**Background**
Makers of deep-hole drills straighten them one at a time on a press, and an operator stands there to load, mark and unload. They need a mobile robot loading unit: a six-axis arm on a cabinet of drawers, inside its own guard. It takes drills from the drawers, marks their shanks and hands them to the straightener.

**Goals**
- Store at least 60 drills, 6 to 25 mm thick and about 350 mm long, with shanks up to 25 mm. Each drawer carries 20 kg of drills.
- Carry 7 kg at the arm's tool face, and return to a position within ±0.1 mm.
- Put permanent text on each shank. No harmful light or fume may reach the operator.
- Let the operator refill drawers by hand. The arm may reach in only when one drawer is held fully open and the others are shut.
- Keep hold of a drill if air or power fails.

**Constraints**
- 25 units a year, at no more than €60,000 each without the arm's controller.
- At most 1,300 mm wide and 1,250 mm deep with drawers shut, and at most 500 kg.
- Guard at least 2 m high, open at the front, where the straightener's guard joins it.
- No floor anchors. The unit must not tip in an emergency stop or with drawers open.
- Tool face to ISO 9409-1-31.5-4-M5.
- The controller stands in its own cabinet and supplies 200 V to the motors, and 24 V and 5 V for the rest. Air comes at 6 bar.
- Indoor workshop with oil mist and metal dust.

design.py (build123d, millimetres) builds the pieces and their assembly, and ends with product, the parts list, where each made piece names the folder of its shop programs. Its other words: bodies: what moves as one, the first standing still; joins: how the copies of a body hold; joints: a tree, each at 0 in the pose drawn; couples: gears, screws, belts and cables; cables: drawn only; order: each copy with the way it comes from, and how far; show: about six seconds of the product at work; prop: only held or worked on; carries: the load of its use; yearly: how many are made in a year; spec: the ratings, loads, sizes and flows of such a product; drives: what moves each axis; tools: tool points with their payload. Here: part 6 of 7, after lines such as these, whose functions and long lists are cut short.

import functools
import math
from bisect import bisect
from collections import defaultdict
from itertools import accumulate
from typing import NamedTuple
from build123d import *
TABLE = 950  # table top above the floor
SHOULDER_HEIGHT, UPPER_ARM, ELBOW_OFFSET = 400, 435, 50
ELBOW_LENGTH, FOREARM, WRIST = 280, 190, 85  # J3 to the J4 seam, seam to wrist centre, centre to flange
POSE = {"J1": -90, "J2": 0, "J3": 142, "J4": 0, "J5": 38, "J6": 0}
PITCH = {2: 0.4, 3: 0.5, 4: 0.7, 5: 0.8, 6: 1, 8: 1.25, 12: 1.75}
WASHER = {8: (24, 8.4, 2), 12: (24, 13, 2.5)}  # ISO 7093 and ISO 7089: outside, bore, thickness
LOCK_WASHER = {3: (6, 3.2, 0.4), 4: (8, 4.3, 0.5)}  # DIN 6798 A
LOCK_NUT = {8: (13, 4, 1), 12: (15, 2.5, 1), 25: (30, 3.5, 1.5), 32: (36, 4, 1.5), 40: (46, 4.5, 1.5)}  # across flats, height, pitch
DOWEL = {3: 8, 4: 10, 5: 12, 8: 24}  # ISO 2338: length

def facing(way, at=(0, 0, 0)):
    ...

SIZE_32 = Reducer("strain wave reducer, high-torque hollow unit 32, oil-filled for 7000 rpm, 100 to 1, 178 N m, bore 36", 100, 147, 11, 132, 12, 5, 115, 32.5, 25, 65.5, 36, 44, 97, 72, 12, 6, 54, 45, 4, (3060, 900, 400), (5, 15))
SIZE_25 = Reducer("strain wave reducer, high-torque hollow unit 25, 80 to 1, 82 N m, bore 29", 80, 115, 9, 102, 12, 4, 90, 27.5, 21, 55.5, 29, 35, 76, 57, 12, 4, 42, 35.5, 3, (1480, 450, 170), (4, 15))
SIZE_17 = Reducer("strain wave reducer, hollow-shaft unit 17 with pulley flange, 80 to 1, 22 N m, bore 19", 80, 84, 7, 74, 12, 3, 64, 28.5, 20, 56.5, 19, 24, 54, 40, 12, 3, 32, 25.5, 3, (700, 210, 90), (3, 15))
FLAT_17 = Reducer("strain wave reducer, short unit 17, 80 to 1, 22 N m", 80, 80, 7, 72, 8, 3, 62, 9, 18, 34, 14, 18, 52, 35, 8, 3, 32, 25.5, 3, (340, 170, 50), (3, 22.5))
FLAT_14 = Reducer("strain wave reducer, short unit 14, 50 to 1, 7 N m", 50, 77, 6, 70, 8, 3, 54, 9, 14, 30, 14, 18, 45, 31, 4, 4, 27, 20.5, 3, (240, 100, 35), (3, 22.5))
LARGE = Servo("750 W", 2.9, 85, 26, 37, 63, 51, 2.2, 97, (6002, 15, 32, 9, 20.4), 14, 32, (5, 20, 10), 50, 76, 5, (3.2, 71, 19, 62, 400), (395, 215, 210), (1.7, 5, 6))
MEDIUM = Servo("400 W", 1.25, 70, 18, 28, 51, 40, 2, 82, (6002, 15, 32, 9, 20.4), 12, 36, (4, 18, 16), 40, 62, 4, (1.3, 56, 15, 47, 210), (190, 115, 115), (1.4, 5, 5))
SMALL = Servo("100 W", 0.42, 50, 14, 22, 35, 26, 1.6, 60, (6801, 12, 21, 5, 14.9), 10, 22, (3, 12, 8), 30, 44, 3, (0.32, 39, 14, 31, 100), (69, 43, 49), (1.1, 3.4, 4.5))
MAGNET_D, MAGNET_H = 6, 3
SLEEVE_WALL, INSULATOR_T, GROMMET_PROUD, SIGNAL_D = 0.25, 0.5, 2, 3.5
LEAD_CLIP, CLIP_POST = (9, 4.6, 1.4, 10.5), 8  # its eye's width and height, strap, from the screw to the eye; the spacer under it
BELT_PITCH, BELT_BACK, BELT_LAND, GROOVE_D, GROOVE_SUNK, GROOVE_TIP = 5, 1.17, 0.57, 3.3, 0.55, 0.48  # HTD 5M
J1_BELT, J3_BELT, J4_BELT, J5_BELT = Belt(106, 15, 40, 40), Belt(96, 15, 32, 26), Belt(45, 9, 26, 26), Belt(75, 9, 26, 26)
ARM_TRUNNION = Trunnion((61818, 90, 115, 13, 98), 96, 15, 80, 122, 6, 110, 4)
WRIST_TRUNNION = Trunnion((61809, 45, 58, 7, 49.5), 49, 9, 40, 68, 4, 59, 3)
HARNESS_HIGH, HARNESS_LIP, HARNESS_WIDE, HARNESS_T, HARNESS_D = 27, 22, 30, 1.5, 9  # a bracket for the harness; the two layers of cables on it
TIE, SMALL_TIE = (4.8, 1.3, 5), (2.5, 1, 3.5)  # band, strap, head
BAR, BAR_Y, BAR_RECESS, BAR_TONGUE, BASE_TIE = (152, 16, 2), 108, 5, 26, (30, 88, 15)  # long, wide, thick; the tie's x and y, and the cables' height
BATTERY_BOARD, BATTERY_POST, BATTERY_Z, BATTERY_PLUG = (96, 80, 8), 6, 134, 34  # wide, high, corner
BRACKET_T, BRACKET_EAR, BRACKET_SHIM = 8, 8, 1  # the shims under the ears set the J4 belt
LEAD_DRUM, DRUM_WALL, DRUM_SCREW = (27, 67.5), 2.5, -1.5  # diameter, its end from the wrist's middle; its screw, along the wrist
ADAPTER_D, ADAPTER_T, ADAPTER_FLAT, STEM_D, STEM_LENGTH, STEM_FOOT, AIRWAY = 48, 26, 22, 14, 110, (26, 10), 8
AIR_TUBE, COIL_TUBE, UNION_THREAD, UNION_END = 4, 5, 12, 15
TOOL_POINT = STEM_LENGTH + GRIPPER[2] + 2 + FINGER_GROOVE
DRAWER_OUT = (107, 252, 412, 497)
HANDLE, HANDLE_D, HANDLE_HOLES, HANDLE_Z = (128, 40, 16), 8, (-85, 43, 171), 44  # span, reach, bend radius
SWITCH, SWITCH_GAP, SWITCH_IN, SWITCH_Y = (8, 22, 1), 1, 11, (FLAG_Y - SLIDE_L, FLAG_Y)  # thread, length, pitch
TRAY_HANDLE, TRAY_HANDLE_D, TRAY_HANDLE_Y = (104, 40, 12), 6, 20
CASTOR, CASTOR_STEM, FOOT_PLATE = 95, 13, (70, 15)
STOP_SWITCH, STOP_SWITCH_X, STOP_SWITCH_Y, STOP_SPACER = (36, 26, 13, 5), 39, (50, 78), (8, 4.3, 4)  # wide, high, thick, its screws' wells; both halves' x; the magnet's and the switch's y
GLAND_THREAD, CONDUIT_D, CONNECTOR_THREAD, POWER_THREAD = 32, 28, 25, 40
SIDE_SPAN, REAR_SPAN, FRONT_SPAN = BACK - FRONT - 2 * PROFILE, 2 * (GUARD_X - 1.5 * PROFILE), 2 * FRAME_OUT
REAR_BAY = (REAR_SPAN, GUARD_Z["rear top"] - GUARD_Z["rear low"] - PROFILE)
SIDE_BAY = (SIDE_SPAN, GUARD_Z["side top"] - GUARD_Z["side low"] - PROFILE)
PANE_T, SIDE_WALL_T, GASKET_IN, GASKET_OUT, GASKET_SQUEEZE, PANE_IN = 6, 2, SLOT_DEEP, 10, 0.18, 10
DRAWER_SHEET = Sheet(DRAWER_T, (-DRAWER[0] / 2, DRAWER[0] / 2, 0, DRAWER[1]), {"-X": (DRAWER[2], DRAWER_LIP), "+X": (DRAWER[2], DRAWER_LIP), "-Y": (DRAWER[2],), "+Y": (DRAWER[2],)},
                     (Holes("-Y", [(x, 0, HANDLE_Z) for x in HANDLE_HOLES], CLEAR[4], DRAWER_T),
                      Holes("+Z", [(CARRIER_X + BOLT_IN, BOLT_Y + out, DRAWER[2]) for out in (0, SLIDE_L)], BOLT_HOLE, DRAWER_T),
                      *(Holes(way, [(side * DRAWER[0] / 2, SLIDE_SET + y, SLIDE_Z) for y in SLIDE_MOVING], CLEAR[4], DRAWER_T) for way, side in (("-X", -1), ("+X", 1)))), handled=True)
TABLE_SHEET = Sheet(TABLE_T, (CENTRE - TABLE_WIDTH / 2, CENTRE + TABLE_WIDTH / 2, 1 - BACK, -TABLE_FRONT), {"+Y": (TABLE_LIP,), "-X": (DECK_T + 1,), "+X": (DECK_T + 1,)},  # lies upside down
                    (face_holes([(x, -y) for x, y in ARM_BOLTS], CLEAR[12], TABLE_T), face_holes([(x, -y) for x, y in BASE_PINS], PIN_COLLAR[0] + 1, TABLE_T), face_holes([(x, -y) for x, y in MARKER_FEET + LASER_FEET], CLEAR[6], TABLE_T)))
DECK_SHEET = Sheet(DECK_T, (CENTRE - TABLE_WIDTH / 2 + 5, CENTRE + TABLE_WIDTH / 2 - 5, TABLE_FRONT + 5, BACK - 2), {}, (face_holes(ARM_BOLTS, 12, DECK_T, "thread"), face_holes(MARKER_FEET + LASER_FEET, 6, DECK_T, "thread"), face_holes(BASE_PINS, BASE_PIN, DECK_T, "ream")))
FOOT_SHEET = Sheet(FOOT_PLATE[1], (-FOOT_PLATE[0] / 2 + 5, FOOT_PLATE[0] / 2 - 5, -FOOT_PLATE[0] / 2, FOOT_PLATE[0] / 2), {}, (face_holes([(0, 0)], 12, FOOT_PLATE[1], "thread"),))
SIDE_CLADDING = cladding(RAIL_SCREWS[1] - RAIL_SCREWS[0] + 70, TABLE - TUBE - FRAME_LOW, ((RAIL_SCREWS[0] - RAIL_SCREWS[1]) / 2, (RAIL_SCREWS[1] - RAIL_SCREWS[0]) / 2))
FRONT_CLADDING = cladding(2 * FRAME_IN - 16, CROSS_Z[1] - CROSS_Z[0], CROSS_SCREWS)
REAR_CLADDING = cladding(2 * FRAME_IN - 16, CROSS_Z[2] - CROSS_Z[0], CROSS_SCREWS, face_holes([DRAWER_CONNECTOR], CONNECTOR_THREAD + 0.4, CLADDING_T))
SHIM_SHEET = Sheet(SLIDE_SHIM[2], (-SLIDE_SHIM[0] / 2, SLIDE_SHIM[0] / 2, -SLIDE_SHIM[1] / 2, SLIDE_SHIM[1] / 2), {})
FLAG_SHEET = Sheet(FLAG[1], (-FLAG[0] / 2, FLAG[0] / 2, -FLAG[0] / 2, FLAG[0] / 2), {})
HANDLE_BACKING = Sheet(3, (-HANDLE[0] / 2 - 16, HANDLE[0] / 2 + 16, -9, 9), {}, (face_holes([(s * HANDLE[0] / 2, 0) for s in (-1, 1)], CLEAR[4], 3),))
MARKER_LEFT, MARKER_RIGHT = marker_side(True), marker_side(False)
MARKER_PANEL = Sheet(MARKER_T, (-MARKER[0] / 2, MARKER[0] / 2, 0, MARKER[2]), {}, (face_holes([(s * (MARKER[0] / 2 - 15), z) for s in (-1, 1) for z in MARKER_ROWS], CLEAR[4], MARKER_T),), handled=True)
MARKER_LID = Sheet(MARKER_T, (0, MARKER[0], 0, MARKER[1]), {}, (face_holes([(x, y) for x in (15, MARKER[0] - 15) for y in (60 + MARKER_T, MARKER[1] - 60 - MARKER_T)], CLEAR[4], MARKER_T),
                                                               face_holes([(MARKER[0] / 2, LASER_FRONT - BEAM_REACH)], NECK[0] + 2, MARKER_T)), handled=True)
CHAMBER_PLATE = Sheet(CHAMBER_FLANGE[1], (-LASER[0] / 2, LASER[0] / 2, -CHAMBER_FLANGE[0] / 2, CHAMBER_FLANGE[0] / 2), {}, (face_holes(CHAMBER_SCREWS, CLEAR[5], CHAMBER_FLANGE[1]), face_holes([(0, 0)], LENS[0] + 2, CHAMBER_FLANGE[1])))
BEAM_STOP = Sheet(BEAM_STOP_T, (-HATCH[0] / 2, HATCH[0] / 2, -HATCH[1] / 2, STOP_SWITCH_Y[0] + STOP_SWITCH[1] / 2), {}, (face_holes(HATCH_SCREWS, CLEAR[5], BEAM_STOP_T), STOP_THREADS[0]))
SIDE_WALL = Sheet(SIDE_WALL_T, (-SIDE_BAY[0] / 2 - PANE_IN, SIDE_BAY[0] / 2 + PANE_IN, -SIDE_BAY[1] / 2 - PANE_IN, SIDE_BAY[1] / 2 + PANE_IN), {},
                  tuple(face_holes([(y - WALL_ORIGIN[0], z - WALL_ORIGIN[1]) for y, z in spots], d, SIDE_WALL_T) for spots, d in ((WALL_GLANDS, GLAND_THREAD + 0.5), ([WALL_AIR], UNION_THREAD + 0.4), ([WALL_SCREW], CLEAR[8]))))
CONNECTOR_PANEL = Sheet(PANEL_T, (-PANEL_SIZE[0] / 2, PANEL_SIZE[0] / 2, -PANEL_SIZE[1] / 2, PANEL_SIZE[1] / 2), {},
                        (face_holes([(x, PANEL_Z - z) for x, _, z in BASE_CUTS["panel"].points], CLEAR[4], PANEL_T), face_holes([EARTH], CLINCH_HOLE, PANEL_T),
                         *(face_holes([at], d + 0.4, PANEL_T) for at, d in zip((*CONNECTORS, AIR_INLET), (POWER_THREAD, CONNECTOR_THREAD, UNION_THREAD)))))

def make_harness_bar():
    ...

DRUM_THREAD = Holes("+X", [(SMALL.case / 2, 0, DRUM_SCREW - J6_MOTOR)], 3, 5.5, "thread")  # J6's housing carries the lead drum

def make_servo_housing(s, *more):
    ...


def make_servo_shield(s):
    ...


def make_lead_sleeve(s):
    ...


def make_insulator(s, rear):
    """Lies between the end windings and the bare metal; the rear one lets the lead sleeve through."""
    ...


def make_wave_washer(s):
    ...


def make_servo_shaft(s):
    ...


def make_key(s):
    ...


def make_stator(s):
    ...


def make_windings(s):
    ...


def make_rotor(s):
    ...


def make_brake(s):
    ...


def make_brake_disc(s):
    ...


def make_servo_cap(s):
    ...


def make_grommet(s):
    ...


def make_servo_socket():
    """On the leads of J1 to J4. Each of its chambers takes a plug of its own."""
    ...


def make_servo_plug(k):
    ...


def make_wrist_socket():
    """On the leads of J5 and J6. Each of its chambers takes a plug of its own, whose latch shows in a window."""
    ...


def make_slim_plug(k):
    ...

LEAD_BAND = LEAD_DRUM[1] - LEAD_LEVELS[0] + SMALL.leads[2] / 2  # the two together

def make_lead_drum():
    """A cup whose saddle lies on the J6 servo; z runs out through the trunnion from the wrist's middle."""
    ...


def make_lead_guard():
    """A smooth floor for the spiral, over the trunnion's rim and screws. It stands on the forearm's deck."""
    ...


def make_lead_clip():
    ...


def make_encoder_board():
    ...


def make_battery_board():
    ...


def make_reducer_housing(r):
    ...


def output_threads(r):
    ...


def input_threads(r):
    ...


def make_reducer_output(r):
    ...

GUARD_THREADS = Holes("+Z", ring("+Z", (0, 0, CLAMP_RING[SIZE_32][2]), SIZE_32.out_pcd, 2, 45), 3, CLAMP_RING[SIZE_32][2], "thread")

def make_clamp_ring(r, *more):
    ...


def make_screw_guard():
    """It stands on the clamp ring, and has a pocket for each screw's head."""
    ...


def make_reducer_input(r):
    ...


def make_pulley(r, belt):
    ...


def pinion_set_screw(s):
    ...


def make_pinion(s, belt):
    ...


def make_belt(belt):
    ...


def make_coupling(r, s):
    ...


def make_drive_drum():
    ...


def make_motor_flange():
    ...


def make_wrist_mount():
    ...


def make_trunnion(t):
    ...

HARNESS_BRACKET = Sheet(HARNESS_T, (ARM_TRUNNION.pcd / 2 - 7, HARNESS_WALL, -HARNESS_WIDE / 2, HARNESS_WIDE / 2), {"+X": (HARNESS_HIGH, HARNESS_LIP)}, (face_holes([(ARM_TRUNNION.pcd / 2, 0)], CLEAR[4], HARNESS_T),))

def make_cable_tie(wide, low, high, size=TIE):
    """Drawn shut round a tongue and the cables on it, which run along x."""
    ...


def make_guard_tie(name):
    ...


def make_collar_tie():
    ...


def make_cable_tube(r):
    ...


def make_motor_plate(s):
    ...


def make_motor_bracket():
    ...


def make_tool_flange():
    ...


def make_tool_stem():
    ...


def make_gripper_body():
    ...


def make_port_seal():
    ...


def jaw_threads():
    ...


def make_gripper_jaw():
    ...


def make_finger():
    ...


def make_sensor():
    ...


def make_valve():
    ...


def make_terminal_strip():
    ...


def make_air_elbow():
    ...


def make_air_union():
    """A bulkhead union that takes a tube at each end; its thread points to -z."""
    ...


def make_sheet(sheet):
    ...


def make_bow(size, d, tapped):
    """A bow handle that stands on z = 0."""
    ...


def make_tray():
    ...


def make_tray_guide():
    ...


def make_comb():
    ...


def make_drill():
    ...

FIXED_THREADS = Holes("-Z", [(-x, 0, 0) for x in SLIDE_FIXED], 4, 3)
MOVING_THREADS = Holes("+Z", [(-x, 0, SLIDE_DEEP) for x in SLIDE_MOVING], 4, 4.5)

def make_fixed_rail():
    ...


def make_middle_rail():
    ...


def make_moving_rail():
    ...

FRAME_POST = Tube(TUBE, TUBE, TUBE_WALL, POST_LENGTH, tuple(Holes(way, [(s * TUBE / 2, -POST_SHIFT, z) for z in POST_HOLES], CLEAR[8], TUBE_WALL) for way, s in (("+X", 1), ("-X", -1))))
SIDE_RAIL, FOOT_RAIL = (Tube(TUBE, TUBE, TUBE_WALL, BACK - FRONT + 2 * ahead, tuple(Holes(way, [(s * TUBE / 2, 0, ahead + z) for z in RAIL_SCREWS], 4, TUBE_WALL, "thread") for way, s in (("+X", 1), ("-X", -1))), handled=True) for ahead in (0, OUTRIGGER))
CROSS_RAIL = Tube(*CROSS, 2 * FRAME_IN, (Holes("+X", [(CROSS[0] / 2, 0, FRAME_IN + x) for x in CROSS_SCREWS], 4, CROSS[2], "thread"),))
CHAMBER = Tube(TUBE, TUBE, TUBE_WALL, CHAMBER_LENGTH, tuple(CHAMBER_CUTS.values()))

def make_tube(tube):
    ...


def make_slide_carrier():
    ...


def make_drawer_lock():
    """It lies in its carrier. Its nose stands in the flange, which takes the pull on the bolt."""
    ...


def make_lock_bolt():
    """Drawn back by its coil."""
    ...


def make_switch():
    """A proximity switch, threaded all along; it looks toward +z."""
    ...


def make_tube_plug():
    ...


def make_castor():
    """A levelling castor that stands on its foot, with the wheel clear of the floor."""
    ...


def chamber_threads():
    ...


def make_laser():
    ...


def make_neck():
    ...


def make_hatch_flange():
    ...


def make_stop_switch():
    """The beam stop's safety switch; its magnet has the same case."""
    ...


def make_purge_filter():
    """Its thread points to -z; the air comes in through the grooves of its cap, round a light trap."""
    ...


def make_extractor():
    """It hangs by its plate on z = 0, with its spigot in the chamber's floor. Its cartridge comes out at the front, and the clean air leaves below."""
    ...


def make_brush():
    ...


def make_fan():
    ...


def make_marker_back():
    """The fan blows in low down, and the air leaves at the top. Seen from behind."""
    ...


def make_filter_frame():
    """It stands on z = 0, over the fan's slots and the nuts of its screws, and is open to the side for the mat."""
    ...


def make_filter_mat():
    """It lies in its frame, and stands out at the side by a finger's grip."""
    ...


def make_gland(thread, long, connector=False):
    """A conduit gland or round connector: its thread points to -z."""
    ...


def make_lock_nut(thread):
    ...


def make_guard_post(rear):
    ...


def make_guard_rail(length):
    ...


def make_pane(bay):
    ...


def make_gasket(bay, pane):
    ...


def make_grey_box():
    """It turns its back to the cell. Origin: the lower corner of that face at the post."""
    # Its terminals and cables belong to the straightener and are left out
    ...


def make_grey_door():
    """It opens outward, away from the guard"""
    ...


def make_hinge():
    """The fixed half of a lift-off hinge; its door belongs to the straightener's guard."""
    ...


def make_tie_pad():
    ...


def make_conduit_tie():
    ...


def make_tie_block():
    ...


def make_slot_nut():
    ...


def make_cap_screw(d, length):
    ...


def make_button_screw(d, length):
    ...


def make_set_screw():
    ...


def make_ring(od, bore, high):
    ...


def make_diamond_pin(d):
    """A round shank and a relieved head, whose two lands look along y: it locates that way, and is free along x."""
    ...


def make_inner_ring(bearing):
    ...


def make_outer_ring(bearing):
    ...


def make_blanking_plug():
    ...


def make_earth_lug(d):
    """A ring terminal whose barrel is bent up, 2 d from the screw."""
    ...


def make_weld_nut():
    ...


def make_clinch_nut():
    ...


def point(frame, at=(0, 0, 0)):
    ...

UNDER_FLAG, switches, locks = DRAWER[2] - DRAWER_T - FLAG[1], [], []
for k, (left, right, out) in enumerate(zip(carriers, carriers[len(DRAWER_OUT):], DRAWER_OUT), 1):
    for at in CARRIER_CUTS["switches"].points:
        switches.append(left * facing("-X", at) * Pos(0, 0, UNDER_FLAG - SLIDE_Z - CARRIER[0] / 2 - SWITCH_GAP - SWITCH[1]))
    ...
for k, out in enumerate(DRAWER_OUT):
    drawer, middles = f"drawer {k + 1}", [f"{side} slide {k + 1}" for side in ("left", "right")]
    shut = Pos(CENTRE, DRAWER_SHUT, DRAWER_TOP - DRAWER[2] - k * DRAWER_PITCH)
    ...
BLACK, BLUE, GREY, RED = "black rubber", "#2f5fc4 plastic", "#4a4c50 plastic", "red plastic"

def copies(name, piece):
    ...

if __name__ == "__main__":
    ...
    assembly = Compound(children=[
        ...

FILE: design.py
        *copies("750 W shield", make_servo_shield(LARGE)),  # 750 W shield
        *copies("750 W shaft", make_servo_shaft(LARGE)),  # 750 W shaft
        *copies("750 W cap", make_servo_cap(LARGE)),  # 750 W cap
        *copies("750 W grommet", make_grommet(LARGE)),  # 750 W grommet
        *copies("750 W front insulator", make_insulator(LARGE, False)),  # 750 W front insulator
        *copies("750 W rear insulator", make_insulator(LARGE, True)),  # 750 W rear insulator
        *copies("750 W stator", make_stator(LARGE)),  # 750 W stator
        *copies("750 W windings", make_windings(LARGE)),  # 750 W windings
        *copies("750 W rotor", make_rotor(LARGE)),  # 750 W rotor
        *copies("750 W brake", make_brake(LARGE)),  # 750 W brake
        *copies("750 W brake disc", make_brake_disc(LARGE)),  # 750 W brake disc
        *copies("750 W key", make_key(LARGE)),  # 750 W key
        *copies("750 W pulley", make_pinion(LARGE, J1_BELT)),  # 750 W pulley
        *copies("400 W housing", make_servo_housing(MEDIUM)),  # 400 W housing
        *copies("400 W shield", make_servo_shield(MEDIUM)),  # 400 W shield
        *copies("400 W shaft", make_servo_shaft(MEDIUM)),  # 400 W shaft
        *copies("400 W cap", make_servo_cap(MEDIUM)),  # 400 W cap
        *copies("400 W grommet", make_grommet(MEDIUM)),  # 400 W grommet
        *copies("400 W front insulator", make_insulator(MEDIUM, False)),  # 400 W front insulator
        *copies("400 W rear insulator", make_insulator(MEDIUM, True)),  # 400 W rear insulator
        *copies("400 W stator", make_stator(MEDIUM)),  # 400 W stator
        *copies("400 W windings", make_windings(MEDIUM)),  # 400 W windings
        *copies("400 W rotor", make_rotor(MEDIUM)),  # 400 W rotor
        *copies("400 W brake", make_brake(MEDIUM)),  # 400 W brake
        *copies("400 W brake disc", make_brake_disc(MEDIUM)),  # 400 W brake disc
        *copies("400 W key", make_key(MEDIUM)),  # 400 W key
        *copies("400 W pulley", make_pinion(MEDIUM, J3_BELT)),  # 400 W pulley
        *copies("100 W housing", make_servo_housing(SMALL)),  # 100 W housing
        *copies("J6 housing", make_servo_housing(SMALL, DRUM_THREAD)),  # J6 housing
        *copies("100 W shield", make_servo_shield(SMALL)),  # 100 W shield
        *copies("100 W shaft", make_servo_shaft(SMALL)),  # 100 W shaft
        *copies("100 W cap", make_servo_cap(SMALL)),  # 100 W cap
        *copies("100 W grommet", make_grommet(SMALL)),  # 100 W grommet
        *copies("100 W front insulator", make_insulator(SMALL, False)),  # 100 W front insulator
        *copies("100 W rear insulator", make_insulator(SMALL, True)),  # 100 W rear insulator
        *copies("100 W stator", make_stator(SMALL)),  # 100 W stator
        *copies("100 W windings", make_windings(SMALL)),  # 100 W windings
        *copies("100 W rotor", make_rotor(SMALL)),  # 100 W rotor
        *copies("100 W brake", make_brake(SMALL)),  # 100 W brake
        *copies("100 W brake disc", make_brake_disc(SMALL)),  # 100 W brake disc
        *copies("100 W key", make_key(SMALL)),  # 100 W key
        *copies("100 W pulley", make_pinion(SMALL, J4_BELT)),  # 100 W pulley
        *copies("Encoder board", make_encoder_board()),  # Encoder board
        *copies("Encoder magnet", make_ring(MAGNET_D, 0, MAGNET_H)),  # Encoder magnet
        *copies("Servo socket", make_servo_socket()),  # Servo socket
        *copies("Servo plug", make_servo_plug(0)),  # Servo plug
        *copies("Encoder plug", make_servo_plug(1)),  # Encoder plug
        *copies("Wrist socket", make_wrist_socket()),  # Wrist socket
        *copies("Power plug", make_slim_plug(0)),  # Power plug
        *copies("Signal plug", make_slim_plug(1)),  # Signal plug
        *copies("Lead clip", make_lead_clip()),  # Lead clip
        *copies("Clip spacer", make_ring(6, 3.2, CLIP_POST)),  # Clip spacer
        *copies("Lead drum", make_lead_drum()),  # Lead drum
        *copies("Lead guard", make_lead_guard()),  # Lead guard
        *copies("Lead tie", make_cable_tie(LEAD_BAND, -SMALL.leads[2], DRUM_WALL + 0.1, SMALL_TIE)),  # Lead tie
        *copies("Long lead sleeve", make_lead_sleeve(LARGE)),  # Long lead sleeve
        *copies("Short lead sleeve", make_lead_sleeve(SMALL)),  # Short lead sleeve
        *copies("Wave washer 6002", make_wave_washer(LARGE)),  # Wave washer 6002
        *copies("Wave washer 6801", make_wave_washer(SMALL)),  # Wave washer 6801
        *copies("Set screw", make_set_screw()),  # Set screw
        *copies("Bearing 6002 outer ring", make_outer_ring(LARGE.bearing)),  # Bearing 6002 outer ring
        *copies("Bearing 6002 inner ring", make_inner_ring(LARGE.bearing)),  # Bearing 6002 inner ring
        *copies("Bearing 6801 outer ring", make_outer_ring(SMALL.bearing)),  # Bearing 6801 outer ring
        *copies("Bearing 6801 inner ring", make_inner_ring(SMALL.bearing)),  # Bearing 6801 inner ring
        *copies("Bearing 61818 outer ring", make_outer_ring(ARM_TRUNNION.bearing)),  # Bearing 61818 outer ring
        *copies("Bearing 61818 inner ring", make_inner_ring(ARM_TRUNNION.bearing)),  # Bearing 61818 inner ring
        *copies("Bearing 61809 outer ring", make_outer_ring(WRIST_TRUNNION.bearing)),  # Bearing 61809 outer ring
        *copies("Bearing 61809 inner ring", make_inner_ring(WRIST_TRUNNION.bearing)),  # Bearing 61809 inner ring
        *copies("Size 32 reducer housing", make_reducer_housing(SIZE_32)),  # Size 32 reducer housing
        *copies("Size 32 reducer output", make_reducer_output(SIZE_32)),  # Size 32 reducer output
        *copies("Size 32 reducer input", make_reducer_input(SIZE_32)),  # Size 32 reducer input
        *copies("Size 25 reducer housing", make_reducer_housing(SIZE_25)),  # Size 25 reducer housing
        *copies("Size 25 reducer output", make_reducer_output(SIZE_25)),  # Size 25 reducer output
        *copies("Size 25 reducer input", make_reducer_input(SIZE_25)),  # Size 25 reducer input
        *copies("Size 17 reducer housing", make_reducer_housing(SIZE_17)),  # Size 17 reducer housing
        *copies("Size 17 reducer output", make_reducer_output(SIZE_17)),  # Size 17 reducer output
        *copies("Size 17 reducer input", make_reducer_input(SIZE_17)),  # Size 17 reducer input
        *copies("Flat 17 reducer housing", make_reducer_housing(FLAT_17)),  # Flat 17 reducer housing
        *copies("Flat 17 reducer output", make_reducer_output(FLAT_17)),  # Flat 17 reducer output
        *copies("Flat 17 reducer input", make_reducer_input(FLAT_17)),  # Flat 17 reducer input
        *copies("Flat 14 reducer housing", make_reducer_housing(FLAT_14)),  # Flat 14 reducer housing
        *copies("Flat 14 reducer output", make_reducer_output(FLAT_14)),  # Flat 14 reducer output
        *copies("Flat 14 reducer input", make_reducer_input(FLAT_14)),  # Flat 14 reducer input
        *copies("Size 32 clamp ring", make_clamp_ring(SIZE_32, GUARD_THREADS)),  # Size 32 clamp ring
        *copies("Screw guard", make_screw_guard()),  # Screw guard
        *copies("Size 25 clamp ring", make_clamp_ring(SIZE_25)),  # Size 25 clamp ring
        *copies("J1 pulley", make_pulley(SIZE_32, J1_BELT)),  # J1 pulley
        *copies("J3 pulley", make_pulley(SIZE_25, J3_BELT)),  # J3 pulley
        *copies("J4 pulley", make_pulley(SIZE_17, J4_BELT)),  # J4 pulley
        *copies("J5 pulley", make_pulley(FLAT_17, J5_BELT)),  # J5 pulley
        *copies("J1 belt", make_belt(J1_BELT)),  # J1 belt
        *copies("J3 belt", make_belt(J3_BELT)),  # J3 belt
        *copies("J4 belt", make_belt(J4_BELT)),  # J4 belt
        *copies("J5 belt", make_belt(J5_BELT)),  # J5 belt
        *copies("J2 coupling", make_coupling(SIZE_32, LARGE)),  # J2 coupling
        *copies("J6 coupling", make_coupling(FLAT_14, SMALL)),  # J6 coupling
        *copies("Drive drum", make_drive_drum()),  # Drive drum
        *copies("J2 motor flange", make_motor_flange()),  # J2 motor flange
        *copies("Wrist mount", make_wrist_mount()),  # Wrist mount
        *copies("Arm trunnion", make_trunnion(ARM_TRUNNION)),  # Arm trunnion
        *copies("Wrist trunnion", make_trunnion(WRIST_TRUNNION)),  # Wrist trunnion
        *copies("J1 cable tube", make_cable_tube(SIZE_32)),  # J1 cable tube
        *copies("J4 cable tube", make_cable_tube(SIZE_17)),  # J4 cable tube
        *copies("J1 motor plate", make_motor_plate(LARGE)),  # J1 motor plate
        *copies("J3 motor plate", make_motor_plate(MEDIUM)),  # J3 motor plate
        *copies("J5 motor plate", make_motor_plate(SMALL)),  # J5 motor plate
        *copies("J4 motor bracket", make_motor_bracket()),  # J4 motor bracket
        *copies("Belt shim", make_ring(8, 4.2, BRACKET_SHIM)),  # Belt shim
        *copies("Harness bracket", make_sheet(HARNESS_BRACKET)),  # Harness bracket
        *copies("Harness bar", make_harness_bar()),  # Harness bar
        *copies("Harness tie", make_cable_tie(HARNESS_WIDE, -HARNESS_T, HARNESS_D)),  # Harness tie
        *copies("Base tie", make_cable_tie(HARNESS_WIDE, -BAR[2], BASE_TIE[2])),  # Base tie
        *copies("Turret tie", make_guard_tie("Turret tie")),  # Turret tie
        *copies("J2 tie", make_guard_tie("J2 tie")),  # J2 tie
        *copies("Forearm tie", make_collar_tie()),  # Forearm tie
        *copies("Blanking plug", make_blanking_plug()),  # Blanking plug
        *copies("Connector panel", make_sheet(CONNECTOR_PANEL)),  # Connector panel
        *copies("Power connector", make_gland(POWER_THREAD, 44, True)),  # Power connector
        *copies("Signal connector", make_gland(CONNECTOR_THREAD, 44, True)),  # Signal connector
        *copies("Drawer connector", make_gland(CONNECTOR_THREAD, 44, True)),  # Drawer connector
        *copies("Lock nut M40", make_lock_nut(POWER_THREAD)),  # Lock nut M40
        *copies("Lock nut M25", make_lock_nut(CONNECTOR_THREAD)),  # Lock nut M25
        *copies("Air union", make_air_union()),  # Air union
        *copies("Lock nut M12", make_lock_nut(UNION_THREAD)),  # Lock nut M12
        *copies("Earth lug M3", make_earth_lug(3)),  # Earth lug M3
        *copies("Earth lug M4", make_earth_lug(4)),  # Earth lug M4
        *copies("Lock washer M3", make_ring(*LOCK_WASHER[3])),  # Lock washer M3
        *copies("Lock washer M4", make_ring(*LOCK_WASHER[4])),  # Lock washer M4
        *copies("Battery board", make_battery_board()),  # Battery board
        *copies("Board spacer", make_ring(6, 3.2, BATTERY_POST)),  # Board spacer
        *copies("Tool flange", make_tool_flange()),  # Tool flange
        *copies("Tool stem", make_tool_stem()),  # Tool stem
        *copies("Airway plug", make_ring(AIRWAY, 0, 8)),  # Airway plug
        *copies("Air elbow", make_air_elbow()),  # Air elbow
        *copies("Distance sensor", make_sensor()),  # Distance sensor
        *copies("Gripper body", make_gripper_body()),  # Gripper body
        *copies("Gripper jaw", make_gripper_jaw()),  # Gripper jaw
        *copies("Port seal", make_port_seal()),  # Port seal
        *copies("Finger", make_finger()),  # Finger
        *copies("Air valve", make_valve()),  # Air valve
        *copies("Terminal strip", make_terminal_strip()),  # Terminal strip
        *copies("Side rail", make_tube(SIDE_RAIL)),  # Side rail
        *copies("Foot rail", make_tube(FOOT_RAIL)),  # Foot rail
        *copies("Frame post", make_tube(FRAME_POST)),  # Frame post

        *copies("Cross rail", make_tube(CROSS_RAIL)),  # Cross rail
        *copies("Slide carrier", make_slide_carrier()),  # Slide carrier
        *copies("Foot plate", make_sheet(FOOT_SHEET)),  # Foot plate
        *copies("Mounting plate", make_sheet(DECK_SHEET)),  # Mounting plate
        *copies("Castor", make_castor()),  # Castor
        *copies("Tube plug", make_tube_plug()),  # Tube plug
        *copies("Grey tube plug", make_tube_plug()),  # Grey tube plug
        *copies("Side panel", make_sheet(SIDE_CLADDING)),  # Side panel
        *copies("Front panel", make_sheet(FRONT_CLADDING)),  # Front panel
        *copies("Rear panel", make_sheet(REAR_CLADDING)),  # Rear panel
        *copies("Table top", make_sheet(TABLE_SHEET)),  # Table top
        *copies("Drawer", make_sheet(DRAWER_SHEET)),  # Drawer
        *copies("Drawer handle", make_bow(HANDLE, HANDLE_D, True)),  # Drawer handle
        *copies("Handle backing", make_sheet(HANDLE_BACKING)),  # Handle backing
        *copies("Tray guide", make_tray_guide()),  # Tray guide
        *copies("Tray", make_tray()),  # Tray
        *copies("Comb", make_comb()),  # Comb
        *copies("Tray handle", make_bow(TRAY_HANDLE, TRAY_HANDLE_D, False)),  # Tray handle
        *copies("Drill", make_drill()),  # Drill
        *copies("Fixed rail", make_fixed_rail()),  # Fixed rail
        *copies("Middle rail", make_middle_rail()),  # Middle rail
        *copies("Moving rail", make_moving_rail()),  # Moving rail
        *copies("Slide shim", make_sheet(SHIM_SHEET)),  # Slide shim
        *copies("Drawer flag", make_sheet(FLAG_SHEET)),  # Drawer flag
        *copies("Drawer lock", make_drawer_lock()),  # Drawer lock
        *copies("Lock bolt", make_lock_bolt()),  # Lock bolt
        *copies("Drawer switch", make_switch()),  # Drawer switch
        *copies("Lock nut M8", make_lock_nut(8)),  # Lock nut M8
        *copies("Thin nut M8", make_lock_nut(8)),  # Thin nut M8
        *copies("Laser marker", make_laser()),  # Laser marker
        *copies("Marking chamber", make_tube(CHAMBER)),  # Marking chamber
        *copies("Chamber plate", make_sheet(CHAMBER_PLATE)),  # Chamber plate
        *copies("Beam stop", make_sheet(BEAM_STOP)),  # Beam stop
        *copies("Stop switch", make_stop_switch()),  # Stop switch
        *copies("Stop magnet", make_stop_switch()),  # Stop magnet
        *copies("Switch spacer", make_ring(*STOP_SPACER)),  # Switch spacer
        *copies("Hatch flange", make_hatch_flange()),  # Hatch flange
        *copies("Chamber neck", make_neck()),  # Chamber neck
        *copies("Purge filter", make_purge_filter()),  # Purge filter
        *copies("Fume extractor", make_extractor()),  # Fume extractor
        *copies("Brush seal", make_brush()),  # Brush seal
        *copies("Neck sensor", make_switch()),  # Neck sensor
        *copies("Fan", make_fan()),  # Fan
        *copies("Filter frame", make_filter_frame()),  # Filter frame
        *copies("Filter mat", make_filter_mat()),  # Filter mat
        *copies("Marker left side", make_sheet(MARKER_LEFT)),  # Marker left side
        *copies("Marker right side", make_sheet(MARKER_RIGHT)),  # Marker right side
        *copies("Marker panel", make_sheet(MARKER_PANEL)),  # Marker panel
        *copies("Marker back", make_marker_back()),  # Marker back
        *copies("Marker lid", make_sheet(MARKER_LID)),  # Marker lid
        *copies("Conduit gland", make_gland(GLAND_THREAD, 40)),  # Conduit gland
        *copies("Marker gland", make_gland(GLAND_THREAD, 40)),  # Marker gland
        *copies("Marker connector", make_gland(GLAND_THREAD, 40, True)),  # Marker connector
        *copies("Conduit tie", make_conduit_tie()),  # Conduit tie
        *copies("Lock nut M32", make_lock_nut(GLAND_THREAD)),  # Lock nut M32
        *copies("Front guard post", make_guard_post(False)),  # Front guard post
        *copies("Rear guard post", make_guard_post(True)),  # Rear guard post
        *copies("Front guard rail", make_guard_rail(FRONT_SPAN)),  # Front guard rail
        *copies("Rear guard rail", make_guard_rail(REAR_SPAN)),  # Rear guard rail
        *copies("Side guard rail", make_guard_rail(SIDE_SPAN)),  # Side guard rail
        *copies("Rear pane", make_pane(REAR_BAY)),  # Rear pane
        *copies("Side pane", make_pane(SIDE_BAY)),  # Side pane
        *copies("Side wall", make_sheet(SIDE_WALL)),  # Side wall
        *copies("Rear gasket", make_gasket(REAR_BAY, PANE_T)),  # Rear gasket
        *copies("Side gasket", make_gasket(SIDE_BAY, PANE_T)),  # Side gasket
        *copies("Wall gasket", make_gasket(SIDE_BAY, SIDE_WALL_T)),  # Wall gasket
        *copies("Terminal box", make_grey_box()),  # Terminal box
        *copies("Terminal box door", make_grey_door()),  # Terminal box door
        *copies("Door hinge", make_hinge()),  # Door hinge
        *copies("Tie pad", make_tie_pad()),  # Tie pad
        *copies("Tie block", make_tie_block()),  # Tie block
        *copies("Slot nut", make_slot_nut()),  # Slot nut
        *copies("Weld nut", make_weld_nut()),  # Weld nut
        *copies("Clinch nut", make_clinch_nut()),  # Clinch nut
        *copies("Washer M8", make_ring(*WASHER[8])),  # Washer M8
        *copies("Washer M12", make_ring(*WASHER[12])),  # Washer M12
        *copies("Button screw M4x6", make_button_screw(4, 6)),  # Button screw M4x6
        *copies("Button screw M4x10", make_button_screw(4, 10)),  # Button screw M4x10
        *copies("Button screw M4x12", make_button_screw(4, 12)),  # Button screw M4x12
        *copies("Button screw M8x10", make_button_screw(8, 10)),  # Button screw M8x10
        *copies("Button screw M8x16", make_button_screw(8, 16)),  # Button screw M8x16
        *copies("Cap screw M2x5", make_cap_screw(2, 5)),  # Cap screw M2x5
        *copies("Cap screw M3x6", make_cap_screw(3, 6)),  # Cap screw M3x6
        *copies("Cap screw M3x8", make_cap_screw(3, 8)),  # Cap screw M3x8
        *copies("Cap screw M3x10", make_cap_screw(3, 10)),  # Cap screw M3x10
        *copies("Cap screw M3x12", make_cap_screw(3, 12)),  # Cap screw M3x12
        *copies("Cap screw M3x14", make_cap_screw(3, 14)),  # Cap screw M3x14
        *copies("Cap screw M3x16", make_cap_screw(3, 16)),  # Cap screw M3x16
        *copies("Cap screw M3x20", make_cap_screw(3, 20)),  # Cap screw M3x20
        *copies("Cap screw M3x25", make_cap_screw(3, 25)),  # Cap screw M3x25
        *copies("Cap screw M4x8", make_cap_screw(4, 8)),  # Cap screw M4x8
        *copies("Cap screw M4x10", make_cap_screw(4, 10)),  # Cap screw M4x10
        *copies("Cap screw M4x12", make_cap_screw(4, 12)),  # Cap screw M4x12
        *copies("Cap screw M4x16", make_cap_screw(4, 16)),  # Cap screw M4x16
        *copies("Cap screw M4x22", make_cap_screw(4, 22)),  # Cap screw M4x22
        *copies("Cap screw M4x30", make_cap_screw(4, 30)),  # Cap screw M4x30
        *copies("Cap screw M5x8", make_cap_screw(5, 8)),  # Cap screw M5x8
        *copies("Cap screw M5x10", make_cap_screw(5, 10)),  # Cap screw M5x10
        *copies("Cap screw M5x14", make_cap_screw(5, 14)),  # Cap screw M5x14
        *copies("Cap screw M5x16", make_cap_screw(5, 16)),  # Cap screw M5x16
        *copies("Cap screw M5x20", make_cap_screw(5, 20)),  # Cap screw M5x20
        *copies("Cap screw M5x35", make_cap_screw(5, 35)),  # Cap screw M5x35
        *copies("Cap screw M6x18", make_cap_screw(6, 18)),  # Cap screw M6x18
        *copies("Cap screw M6x25", make_cap_screw(6, 25)),  # Cap screw M6x25
        *copies("Cap screw M8x14", make_cap_screw(8, 14)),  # Cap screw M8x14
        *copies("Cap screw M8x60", make_cap_screw(8, 60)),  # Cap screw M8x60
        *copies("Cap screw M8x65", make_cap_screw(8, 65)),  # Cap screw M8x65
        *copies("Cap screw M8x110", make_cap_screw(8, 110)),  # Cap screw M8x110
        *copies("Cap screw M12x40", make_cap_screw(12, 40)),  # Cap screw M12x40
        *copies("Dowel pin 3x8", make_ring(3, 0, DOWEL[3])),  # Dowel pin 3x8
        *copies("Dowel pin 5x12", make_ring(5, 0, DOWEL[5])),  # Dowel pin 5x12
        *copies("Dowel pin 8x24", make_ring(8, 0, DOWEL[8])),  # Dowel pin 8x24
        *copies("Diamond pin 3x8", make_diamond_pin(3)),  # Diamond pin 3x8
        *copies("Diamond pin 4x10", make_diamond_pin(4)),  # Diamond pin 4x10
        *copies("Diamond pin 5x12", make_diamond_pin(5)),  # Diamond pin 5x12
        *copies("Diamond pin 8x24", make_diamond_pin(8)),  # Diamond pin 8x24
    ])

# ================================================================ product
CAST, ALLOY, EXTRUDED, NYLON, FILM = "aluminium A356", "aluminium 6061-T6", "aluminium 6063-T6", "PA12", "PET"
STEEL, MILD, STAINLESS = "steel C45", "mild steel S235", "stainless steel 304"
WHITE, FRAME_PAINT = "#ececea paint", "#1c1d20 paint"
GRIPPER_NAME = "parallel gripper, a single-acting cylinder shut by its spring and opened by air at 6 bar, two jaws tied by a rack, 16 mm a jaw, 90 N"
SLIDE_NAME = "telescopic ball-bearing drawer slide 45 x 500, full extension, hold-in detent, 45 kg a pair"
SOCKET_NAME = "latching socket with two keyed plugs, a power chamber of 6 contacts at 4.2 mm (300 V 9 A, 20 A peak) 7 mm from a signal chamber of 6 at 2.5 mm"
SLIM_NAME = "latching socket with two slim keyed plugs, power of 6 contacts at 3 mm (250 V 5 A) and signal of 6 at 2 mm"
LOCK_NAME = "solenoid bolt lock 24 V 5 W, shot by its 6 N spring, bolt 6, stroke 6, 1000 N across, hand release, two positively driven contacts that close with the bolt home"
BOX_NAME = "steel wall enclosure 244 x 450 x 250"
STOP_NAME = "coded magnetic safety switch 36 x 26 x 13 with its magnet, 24 V, two contacts that close only by it, 4 mm reach on steel"


def made(folder, material, finish=None):
    return {"folder": folder, "material": material, "finish": finish or material}


def bought(name, material, grams, finish=None, threads=None):
    return {"bought": name, "material": material, "finish": finish or material, "grams": grams, **({"threads": threads} if threads else {})}


def tapped(holes):
    return [{"male": False, "d": holes.d, "pitch": holes.pitch or PITCH[holes.d], "from": list(p), "to": point(facing(holes.way, p), (0, 0, -holes.depth))} for p in holes.points]


def stud(d, length, pitch):
    return [{"male": True, "d": d, "pitch": pitch, "from": [0, 0, 0], "to": [0, 0, -length]}]


def nut_thread(d, high, pitch):
    return [{"male": False, "d": d, "pitch": pitch, "from": [0, 0, 0], "to": [0, 0, high]}]


def lock_nut_part(d, grams):
    return bought(f"hex lock nut M{d} x {LOCK_NUT[d][2]}", "brass", grams, "nickel", nut_thread(d, *LOCK_NUT[d][1:]))


def motor_part(s, k, material):
    return bought(f"frameless servo motor {s.stator} x {s.stack}, {s.name}, {s.torque} N m, 200 V, 6000 rpm", material, s.grams[k])


def brake_part(s, share):
    return bought(f"spring-applied brake {s.brake[1]} x {s.brake[2]}, {s.brake[0]} N m, 24 V", "steel", round(s.brake[4] * share), "blackened steel")


def key_part(s):
    return bought(f"parallel key DIN 6885 A {s.key[0]} x {s.key[0]} x {s.key[1]}", "steel", round(s.key[0] ** 2 * s.key[1] * 0.0075, 1))


def grommet_part(s, grams):
    return bought(f"slide-in grommet for two cables of {s.leads[2]} and {SIGNAL_D} mm", "rubber NBR", grams, BLACK)


def wave_washer_part(s, free, newtons, grams):
    od, bore, thick, high = s.wave
    return {**bought(f"wave washer {od} x {bore} x {thick}, {free} high when free, {newtons} N at {high}", "spring steel", grams, "blackened steel"), "flexible": True}


def switch_part(name):
    return bought(f"{name} M8 x 1, 24 V 10 mA", STAINLESS, 6, None, [{"male": True, "d": SWITCH[0], "pitch": SWITCH[2], "from": [0, 0, SWITCH[1]], "to": [0, 0, 0]}])


def pinion_part(s, belt, grams):
    return bought(f"timing pulley HTD 5M, {belt.pinion} teeth, {belt.width} wide, bore {s.shaft} with keyway", "aluminium", grams, None, tapped(pinion_set_screw(s)))


def reducer_part(r, k, holes=None):
    return bought(r.name, "steel", r.grams[k], None, holes and tapped(holes))


def tie_part(size, newtons, grams):
    return bought(f"nylon cable tie, {size[0]} wide, {newtons} N, drawn round its bundle", "PA6", grams, "black plastic")


def belt_part(belt):
    return bought(f"timing belt HTD {belt.teeth * BELT_PITCH}-5M-{belt.width}", "rubber CR", round(belt.teeth * belt.width * 0.019), BLACK)


def over_work(height):
    """The axes that hold the fingers this far above the drill, pointing down and square to it."""
    x, y, z = PICK_AT + Vector(0, PICK_SHIFT)
    out, up = math.hypot(x, y), z + height + TOOL_POINT + WRIST - TABLE - SHOULDER_HEIGHT
    span, fore, skew = math.hypot(out, up), math.hypot(ELBOW_LENGTH + FOREARM, ELBOW_OFFSET), math.atan2(ELBOW_OFFSET, ELBOW_LENGTH + FOREARM)
    j1 = math.atan2(-y, -x)
    j2 = math.atan2(out, up) - math.acos((UPPER_ARM**2 + span**2 - fore**2) / (2 * UPPER_ARM * span))
    j3 = math.acos((span**2 - UPPER_ARM**2 - fore**2) / (2 * UPPER_ARM * fore)) + skew
    angles = {"J1": j1 - math.pi / 2, "J2": j2, "J3": j3, "J5": math.pi - j2 - j3, "J6": j1 - math.pi / 2}
    return {axis: round(math.degrees(a) - POSE[axis], 3) for axis, a in angles.items()}


def drawers(*outs):
    return {joint: (out - now) / 2 for k, (out, now) in enumerate(zip(outs, DRAWER_OUT), 1) for joint in (f"drawer {k}", f"left slide {k}", f"right slide {k}")}


def bolts(travel):
    return {"move": {f"lock {k + 1}": travel for k in range(len(locks))}, "seconds": 0.1}


def jaws(travel):
    return {"move": {"jaw 1": travel}, "seconds": 0.2}


def carry(*heights):
    return [{"move": {**over_work(height), "work": height}, "seconds": 0.15, "steady": True} for height in heights]


product = {
    "name": "Robot loading unit of a drill-straightening cell",
    "yearly": 25,
    "pieces": {
        "Base": made("base", CAST, WHITE),
        "Shoulder": made("shoulder", CAST, WHITE),
        "Upper arm": made("upper_arm", CAST, WHITE),
        "Elbow": made("elbow", CAST, WHITE),
        "Forearm": made("forearm", CAST, WHITE),
        "Wrist": made("wrist", CAST, WHITE),
        "Battery cover": made("battery_cover", NYLON, WHITE),
        "Belt hood": made("belt_hood", NYLON, WHITE),
        "Turret lid": made("turret_lid", NYLON, WHITE),
        "Near shoulder cover": made("near_shoulder_cover", NYLON, WHITE),
        "Far shoulder cover": made("far_shoulder_cover", NYLON, WHITE),
        "Shoulder cap": made("shoulder_cap", NYLON, "#e6e1c4 paint"),
        "Near arm cover": made("near_arm_cover", NYLON, WHITE),
        "Far arm cover": made("far_arm_cover", NYLON, WHITE),
        "Elbow cover": made("elbow_cover", NYLON, WHITE),
        "Near forearm cover": made("near_forearm_cover", NYLON, WHITE),
        "Far forearm cover": made("far_forearm_cover", NYLON, WHITE),
        "Valve cover": made("valve_cover", NYLON, WHITE),
        "Hose grommet": bought("grommet for an 8 mm hole, bore 5", "rubber NBR", 0.5, BLACK),
        "Lead grommet": bought("grommet for an 8 mm hole, bore 3", "rubber NBR", 0.7, BLACK),
        "750 W housing": made("large_housing", ALLOY),
        "750 W shield": made("large_shield", ALLOY),
        "750 W shaft": made("large_shaft", STAINLESS),
        "750 W cap": made("large_cap", ALLOY),
        "750 W grommet": grommet_part(LARGE, 0.3),
        "750 W front insulator": made("large_front_insulator", FILM, "white plastic"),
        "750 W rear insulator": made("large_rear_insulator", FILM, "white plastic"),
        "750 W stator": motor_part(LARGE, 0, "steel"),
        "750 W windings": motor_part(LARGE, 1, "copper"),
        "750 W rotor": motor_part(LARGE, 2, "steel"),
        "750 W brake": brake_part(LARGE, 0.9),
        "750 W brake disc": brake_part(LARGE, 0.1),
        "750 W key": key_part(LARGE),
        "750 W pulley": pinion_part(LARGE, J1_BELT, 190),
        "400 W housing": made("medium_housing", ALLOY),
        "400 W shield": made("medium_shield", ALLOY),
        "400 W shaft": made("medium_shaft", STAINLESS),
        "400 W cap": made("medium_cap", ALLOY),
        "400 W grommet": grommet_part(MEDIUM, 0.3),
        "400 W front insulator": made("medium_front_insulator", FILM, "white plastic"),
        "400 W rear insulator": made("medium_rear_insulator", FILM, "white plastic"),
        "400 W stator": motor_part(MEDIUM, 0, "steel"),
        "400 W windings": motor_part(MEDIUM, 1, "copper"),
        "400 W rotor": motor_part(MEDIUM, 2, "steel"),
        "400 W brake": brake_part(MEDIUM, 0.9),
        "400 W brake disc": brake_part(MEDIUM, 0.1),
        "400 W key": key_part(MEDIUM),
        "400 W pulley": pinion_part(MEDIUM, J3_BELT, 65),
        "100 W housing": made("small_housing", ALLOY),
        "J6 housing": made("j6_housing", ALLOY),
        "100 W shield": made("small_shield", ALLOY),
        "100 W shaft": made("small_shaft", STAINLESS),
        "100 W cap": made("small_cap", ALLOY),
        "100 W grommet": grommet_part(SMALL, 0.2),
        "100 W front insulator": made("small_front_insulator", FILM, "white plastic"),
        "100 W rear insulator": made("small_rear_insulator", FILM, "white plastic"),
        "100 W stator": motor_part(SMALL, 0, "steel"),
        "100 W windings": motor_part(SMALL, 1, "copper"),
        "100 W rotor": motor_part(SMALL, 2, "steel"),
        "100 W brake": brake_part(SMALL, 0.9),
        "100 W brake disc": brake_part(SMALL, 0.1),
        "100 W key": key_part(SMALL),
        "100 W pulley": pinion_part(SMALL, J4_BELT, 58),
        "Encoder board": made("encoder_board", "FR4", "green plastic"),
        "Encoder magnet": bought("NdFeB magnet 6 x 3, magnetised across", "steel", 0.6, "nickel"),
        "Servo socket": bought(SOCKET_NAME, "PA6", 6, "black plastic"),
        "Servo plug": bought(SOCKET_NAME, "PA6", 3, "black plastic"),
        "Encoder plug": bought(SOCKET_NAME, "PA6", 2, "black plastic"),
        "Wrist socket": bought(SLIM_NAME, "PA6", 5, "black plastic"),
        "Power plug": bought(SLIM_NAME, "PA6", 2, "black plastic"),
        "Signal plug": bought(SLIM_NAME, "PA6", 1, "black plastic"),
        "Lead clip": bought("cable clip for M3, 9 x 4.6 eye", "PA6", 0.7, "black plastic"),
        "Clip spacer": bought("spacer 6 x 3.2 x 8", "PA6", 0.2, "white plastic"),
        "Lead drum": made("lead_drum", NYLON, "white plastic"),
        "Lead guard": made("lead_guard", NYLON, "white plastic"),
        "Lead tie": tie_part(SMALL_TIE, 80, 0.2),
        "Long lead sleeve": bought("polyamide sleeving 4.9 x 4.4, cut to 11.5 mm", "PA6", 0.05, "white plastic"),
        "Short lead sleeve": bought("polyamide sleeving 3.3 x 2.8, cut to 7.5 mm", "PA6", 0.02, "white plastic"),
        "Wave washer 6002": wave_washer_part(LARGE, 2.8, 70, 0.7),
        "Wave washer 6801": wave_washer_part(SMALL, 1.8, 35, 0.3),
        "Set screw": {"bought": "ISO4026 M4x6"},
        "Bearing 6002 outer ring": {"bought": "BEARING 6002"},
        "Bearing 6002 inner ring": {"bought": "BEARING 6002"},
        "Bearing 6801 outer ring": {"bought": "BEARING 6801"},
        "Bearing 6801 inner ring": {"bought": "BEARING 6801"},
        "Bearing 61818 outer ring": bought("thin ball bearing 61818-2RS, 90 x 115 x 13", "steel", 180),
        "Bearing 61818 inner ring": bought("thin ball bearing 61818-2RS, 90 x 115 x 13", "steel", 100),
        "Bearing 61809 outer ring": bought("thin ball bearing 61809-2RS, 45 x 58 x 7", "steel", 25),
        "Bearing 61809 inner ring": bought("thin ball bearing 61809-2RS, 45 x 58 x 7", "steel", 15),
        "Size 32 reducer housing": reducer_part(SIZE_32, 0),
        "Size 32 reducer output": reducer_part(SIZE_32, 1, output_threads(SIZE_32)),
        "Size 32 reducer input": reducer_part(SIZE_32, 2, input_threads(SIZE_32)),
        "Size 25 reducer housing": reducer_part(SIZE_25, 0),
        "Size 25 reducer output": reducer_part(SIZE_25, 1, output_threads(SIZE_25)),
        "Size 25 reducer input": reducer_part(SIZE_25, 2, input_threads(SIZE_25)),
        "Size 17 reducer housing": reducer_part(SIZE_17, 0),
        "Size 17 reducer output": reducer_part(SIZE_17, 1, output_threads(SIZE_17)),
        "Size 17 reducer input": reducer_part(SIZE_17, 2, input_threads(SIZE_17)),
        "Flat 17 reducer housing": reducer_part(FLAT_17, 0),
        "Flat 17 reducer output": reducer_part(FLAT_17, 1, output_threads(FLAT_17)),
        "Flat 17 reducer input": reducer_part(FLAT_17, 2, input_threads(FLAT_17)),
        "Flat 14 reducer housing": reducer_part(FLAT_14, 0),
        "Flat 14 reducer output": reducer_part(FLAT_14, 1, output_threads(FLAT_14)),
        "Flat 14 reducer input": reducer_part(FLAT_14, 2, input_threads(FLAT_14)),
        "Size 32 clamp ring": made("size_32_clamp_ring", STEEL, "blackened steel"),
        "Screw guard": made("screw_guard", NYLON, "white plastic"),
        "Size 25 clamp ring": made("size_25_clamp_ring", STEEL, "blackened steel"),
        "J1 pulley": made("j1_pulley", ALLOY),
        "J3 pulley": made("j3_pulley", ALLOY),
        "J4 pulley": made("j4_pulley", ALLOY),
        "J5 pulley": made("j5_pulley", ALLOY),
        "J1 belt": belt_part(J1_BELT),
        "J3 belt": belt_part(J3_BELT),
        "J4 belt": belt_part(J4_BELT),
        "J5 belt": belt_part(J5_BELT),
        "J2 coupling": made("j2_coupling", STEEL),
        "J6 coupling": made("j6_coupling", STEEL),
        "Drive drum": made("drive_drum", STEEL, "blackened steel"),
        "J2 motor flange": made("j2_motor_flange", STEEL, "blackened steel"),
        "Wrist mount": made("wrist_mount", ALLOY),
        "Arm trunnion": made("arm_trunnion", STEEL),
        "Wrist trunnion": made("wrist_trunnion", STEEL),
        "J1 cable tube": made("j1_cable_tube", ALLOY),
        "J4 cable tube": made("j4_cable_tube", ALLOY),
        "J1 motor plate": made("j1_motor_plate", STAINLESS),
        "J3 motor plate": made("j3_motor_plate", STAINLESS),
        "J5 motor plate": made("j5_motor_plate", STAINLESS),
        "J4 motor bracket": made("j4_motor_bracket", "aluminium 5052-H32"),
        "Belt shim": bought("shim washers DIN 988 4 x 8, a stack of 1 mm", "steel", 0.3),
        "Harness bracket": made("harness_bracket", STAINLESS),
        "Harness bar": made("harness_bar", STAINLESS),
        "Harness tie": tie_part(TIE, 220, 1),
        "Base tie": tie_part(TIE, 220, 1),
        "Turret tie": tie_part(TIE, 220, 0.8),
        "J2 tie": tie_part(TIE, 220, 0.5),
        "Forearm tie": tie_part(SMALL_TIE, 80, 0.2),
        "Blanking plug": bought("blanking plug for a 50 mm hole", "LDPE", 6, "white plastic"),
        "Connector panel": made("connector_panel", STAINLESS),
        "Power connector": bought("keyed round connector M40 with conduit hood, 32 poles, 250 V 8 A, 20 A peak", "PA6", 110, GREY, stud(POWER_THREAD, 11, 1.5)),
        "Signal connector": bought("keyed round connector M25 with conduit hood, 26 poles, 30 V 2 A", "PA6", 70, GREY, stud(CONNECTOR_THREAD, 11, 1.5)),
        "Drawer connector": bought("keyed round connector M25 with conduit hood, 26 poles, coded B, 30 V 2 A", "PA6", 70, GREY, stud(CONNECTOR_THREAD, 11, 1.5)),
        "Lock nut M40": lock_nut_part(POWER_THREAD, 21),
        "Lock nut M25": lock_nut_part(CONNECTOR_THREAD, 8),
        "Air union": bought("push-in bulkhead union M12 x 1, 4 mm tube, 10 bar", "brass", 18, "nickel", stud(UNION_THREAD, 11, 1)),
        "Lock nut M12": lock_nut_part(UNION_THREAD, 2),
        "Earth lug M3": bought("ring terminal M3, 0.75 mm2", "copper", 0.5, "tin"),
        "Earth lug M4": bought("ring terminal M4, 1.5 mm2", "copper", 1, "tin"),
        "Lock washer M3": bought("serrated lock washer DIN 6798 A 3.2", "steel", 0.06, "zinc steel"),
        "Lock washer M4": bought("serrated lock washer DIN 6798 A 4.3", "steel", 0.14, "zinc steel"),
        "Battery board": made("battery_board", "FR4", "green plastic"),
        "Board spacer": bought("spacer 6 x 3.2 x 6", "PA6", 0.2, "white plastic"),
        "Tool flange": made("tool_flange", STEEL),
        "Tool stem": made("tool_stem", ALLOY),
        "Airway plug": bought("expander sealing plug 8 mm", "steel", 3),
        "Air elbow": bought("push-in elbow M5, 5 mm tube", "brass", 8, "nickel", stud(5, 4, PITCH[5])),
        "Distance sensor": bought("optical distance sensor 24 V 20 mA", "ABS", 15, "black plastic"),
        "Gripper body": bought(GRIPPER_NAME, "aluminium", 230, "black paint"),
        "Gripper jaw": bought(GRIPPER_NAME, "steel", 11, "blackened steel", tapped(jaw_threads())),
        "Port seal": {"bought": "ORING 9x1", "material": "rubber NBR"},
        "Finger": made("finger", ALLOY, "black anodised aluminium"),
        "Air valve": bought("3/2 solenoid valve 24 V 0.35 W, 7 bar", "aluminium", 45, "light grey plastic"),
        "Terminal strip": bought("spring terminal strip, 5 poles, 24 V 2 A", "PA6", 6, "light grey plastic"),
        "Side rail": made("side_rail", MILD, FRAME_PAINT),
        "Foot rail": made("foot_rail", MILD, FRAME_PAINT),
        "Frame post": made("frame_post", MILD, FRAME_PAINT),
        "Cross rail": made("cross_rail", MILD, FRAME_PAINT),
        "Slide carrier": made("slide_carrier", MILD, FRAME_PAINT),
        "Foot plate": made("foot_plate", MILD, FRAME_PAINT),
        "Mounting plate": made("mounting_plate", MILD, FRAME_PAINT),
        "Castor": bought("levelling castor M12, 250 kg", "aluminium", 900, "black paint", [{"male": True, "d": 12, "pitch": PITCH[12], "from": [0, 0, CASTOR + CASTOR_STEM], "to": [0, 0, CASTOR]}]),
        "Tube plug": bought("ribbed plug for box section 80 x 80", "LDPE", 25, "black plastic"),
        "Grey tube plug": bought("ribbed plug for box section 80 x 80, grey", "LDPE", 25, "#9a9c9f plastic"),
        "Side panel": made("side_panel", "steel DC01", FRAME_PAINT),
        "Front panel": made("front_panel", "steel DC01", FRAME_PAINT),
        "Rear panel": made("rear_panel", "steel DC01", FRAME_PAINT),
        "Table top": made("table_top", STAINLESS),
        "Drawer": made("drawer", STAINLESS),
        "Drawer handle": made("drawer_handle", STAINLESS),
        "Handle backing": made("handle_backing", STAINLESS),
        "Tray guide": made("tray_guide", STAINLESS),
        "Tray": made("tray", STAINLESS),
        "Comb": made("comb", STAINLESS),
        "Tray handle": made("tray_handle", STAINLESS),
        "Drill": {**bought("gun drill 6 x 346, the work", "steel", 88), "prop": True},
        "Fixed rail": bought(SLIDE_NAME, "steel", 300, "zinc steel", tapped(FIXED_THREADS)),
        "Middle rail": bought(SLIDE_NAME, "steel", 280, "zinc steel"),
        "Moving rail": bought(SLIDE_NAME, "steel", 190, "zinc steel", tapped(MOVING_THREADS)),
        "Slide shim": made("slide_shim", MILD, FRAME_PAINT),
        "Drawer flag": made("drawer_flag", STAINLESS),
        "Drawer lock": bought(LOCK_NAME, "steel", 160, "zinc steel"),
        "Lock bolt": bought(LOCK_NAME, "steel", 6),
        "Drawer switch": switch_part("flush inductive proximity switch, normally open, 2 mm reach,"),
        "Lock nut M8": lock_nut_part(8, 3),
        "Thin nut M8": {"bought": "ISO4035 M8"},
        "Laser marker": bought("air-cooled fibre laser marker with safety shutter, two-channel interlock with a port in series for a cover switch, control port and Ethernet, 20 W beam, 24 V 8 A", "aluminium", 9000, "dark grey paint", tapped(chamber_threads())),
        "Marking chamber": made("marking_chamber", MILD, "blackened steel"),
        "Chamber plate": made("chamber_plate", MILD, "blackened steel"),
        "Beam stop": made("beam_stop", MILD, "blackened steel"),
        "Stop switch": bought(STOP_NAME, "PA6", 20, "black plastic"),
        "Stop magnet": bought(STOP_NAME, "PA6", 15, "black plastic"),
        "Switch spacer": bought("spacer 8 x 4.3 x 4", "PA6", 0.2, "white plastic"),
        "Hatch flange": made("hatch_flange", MILD, "blackened steel"),
        "Chamber neck": made("chamber_neck", MILD, "blackened steel"),
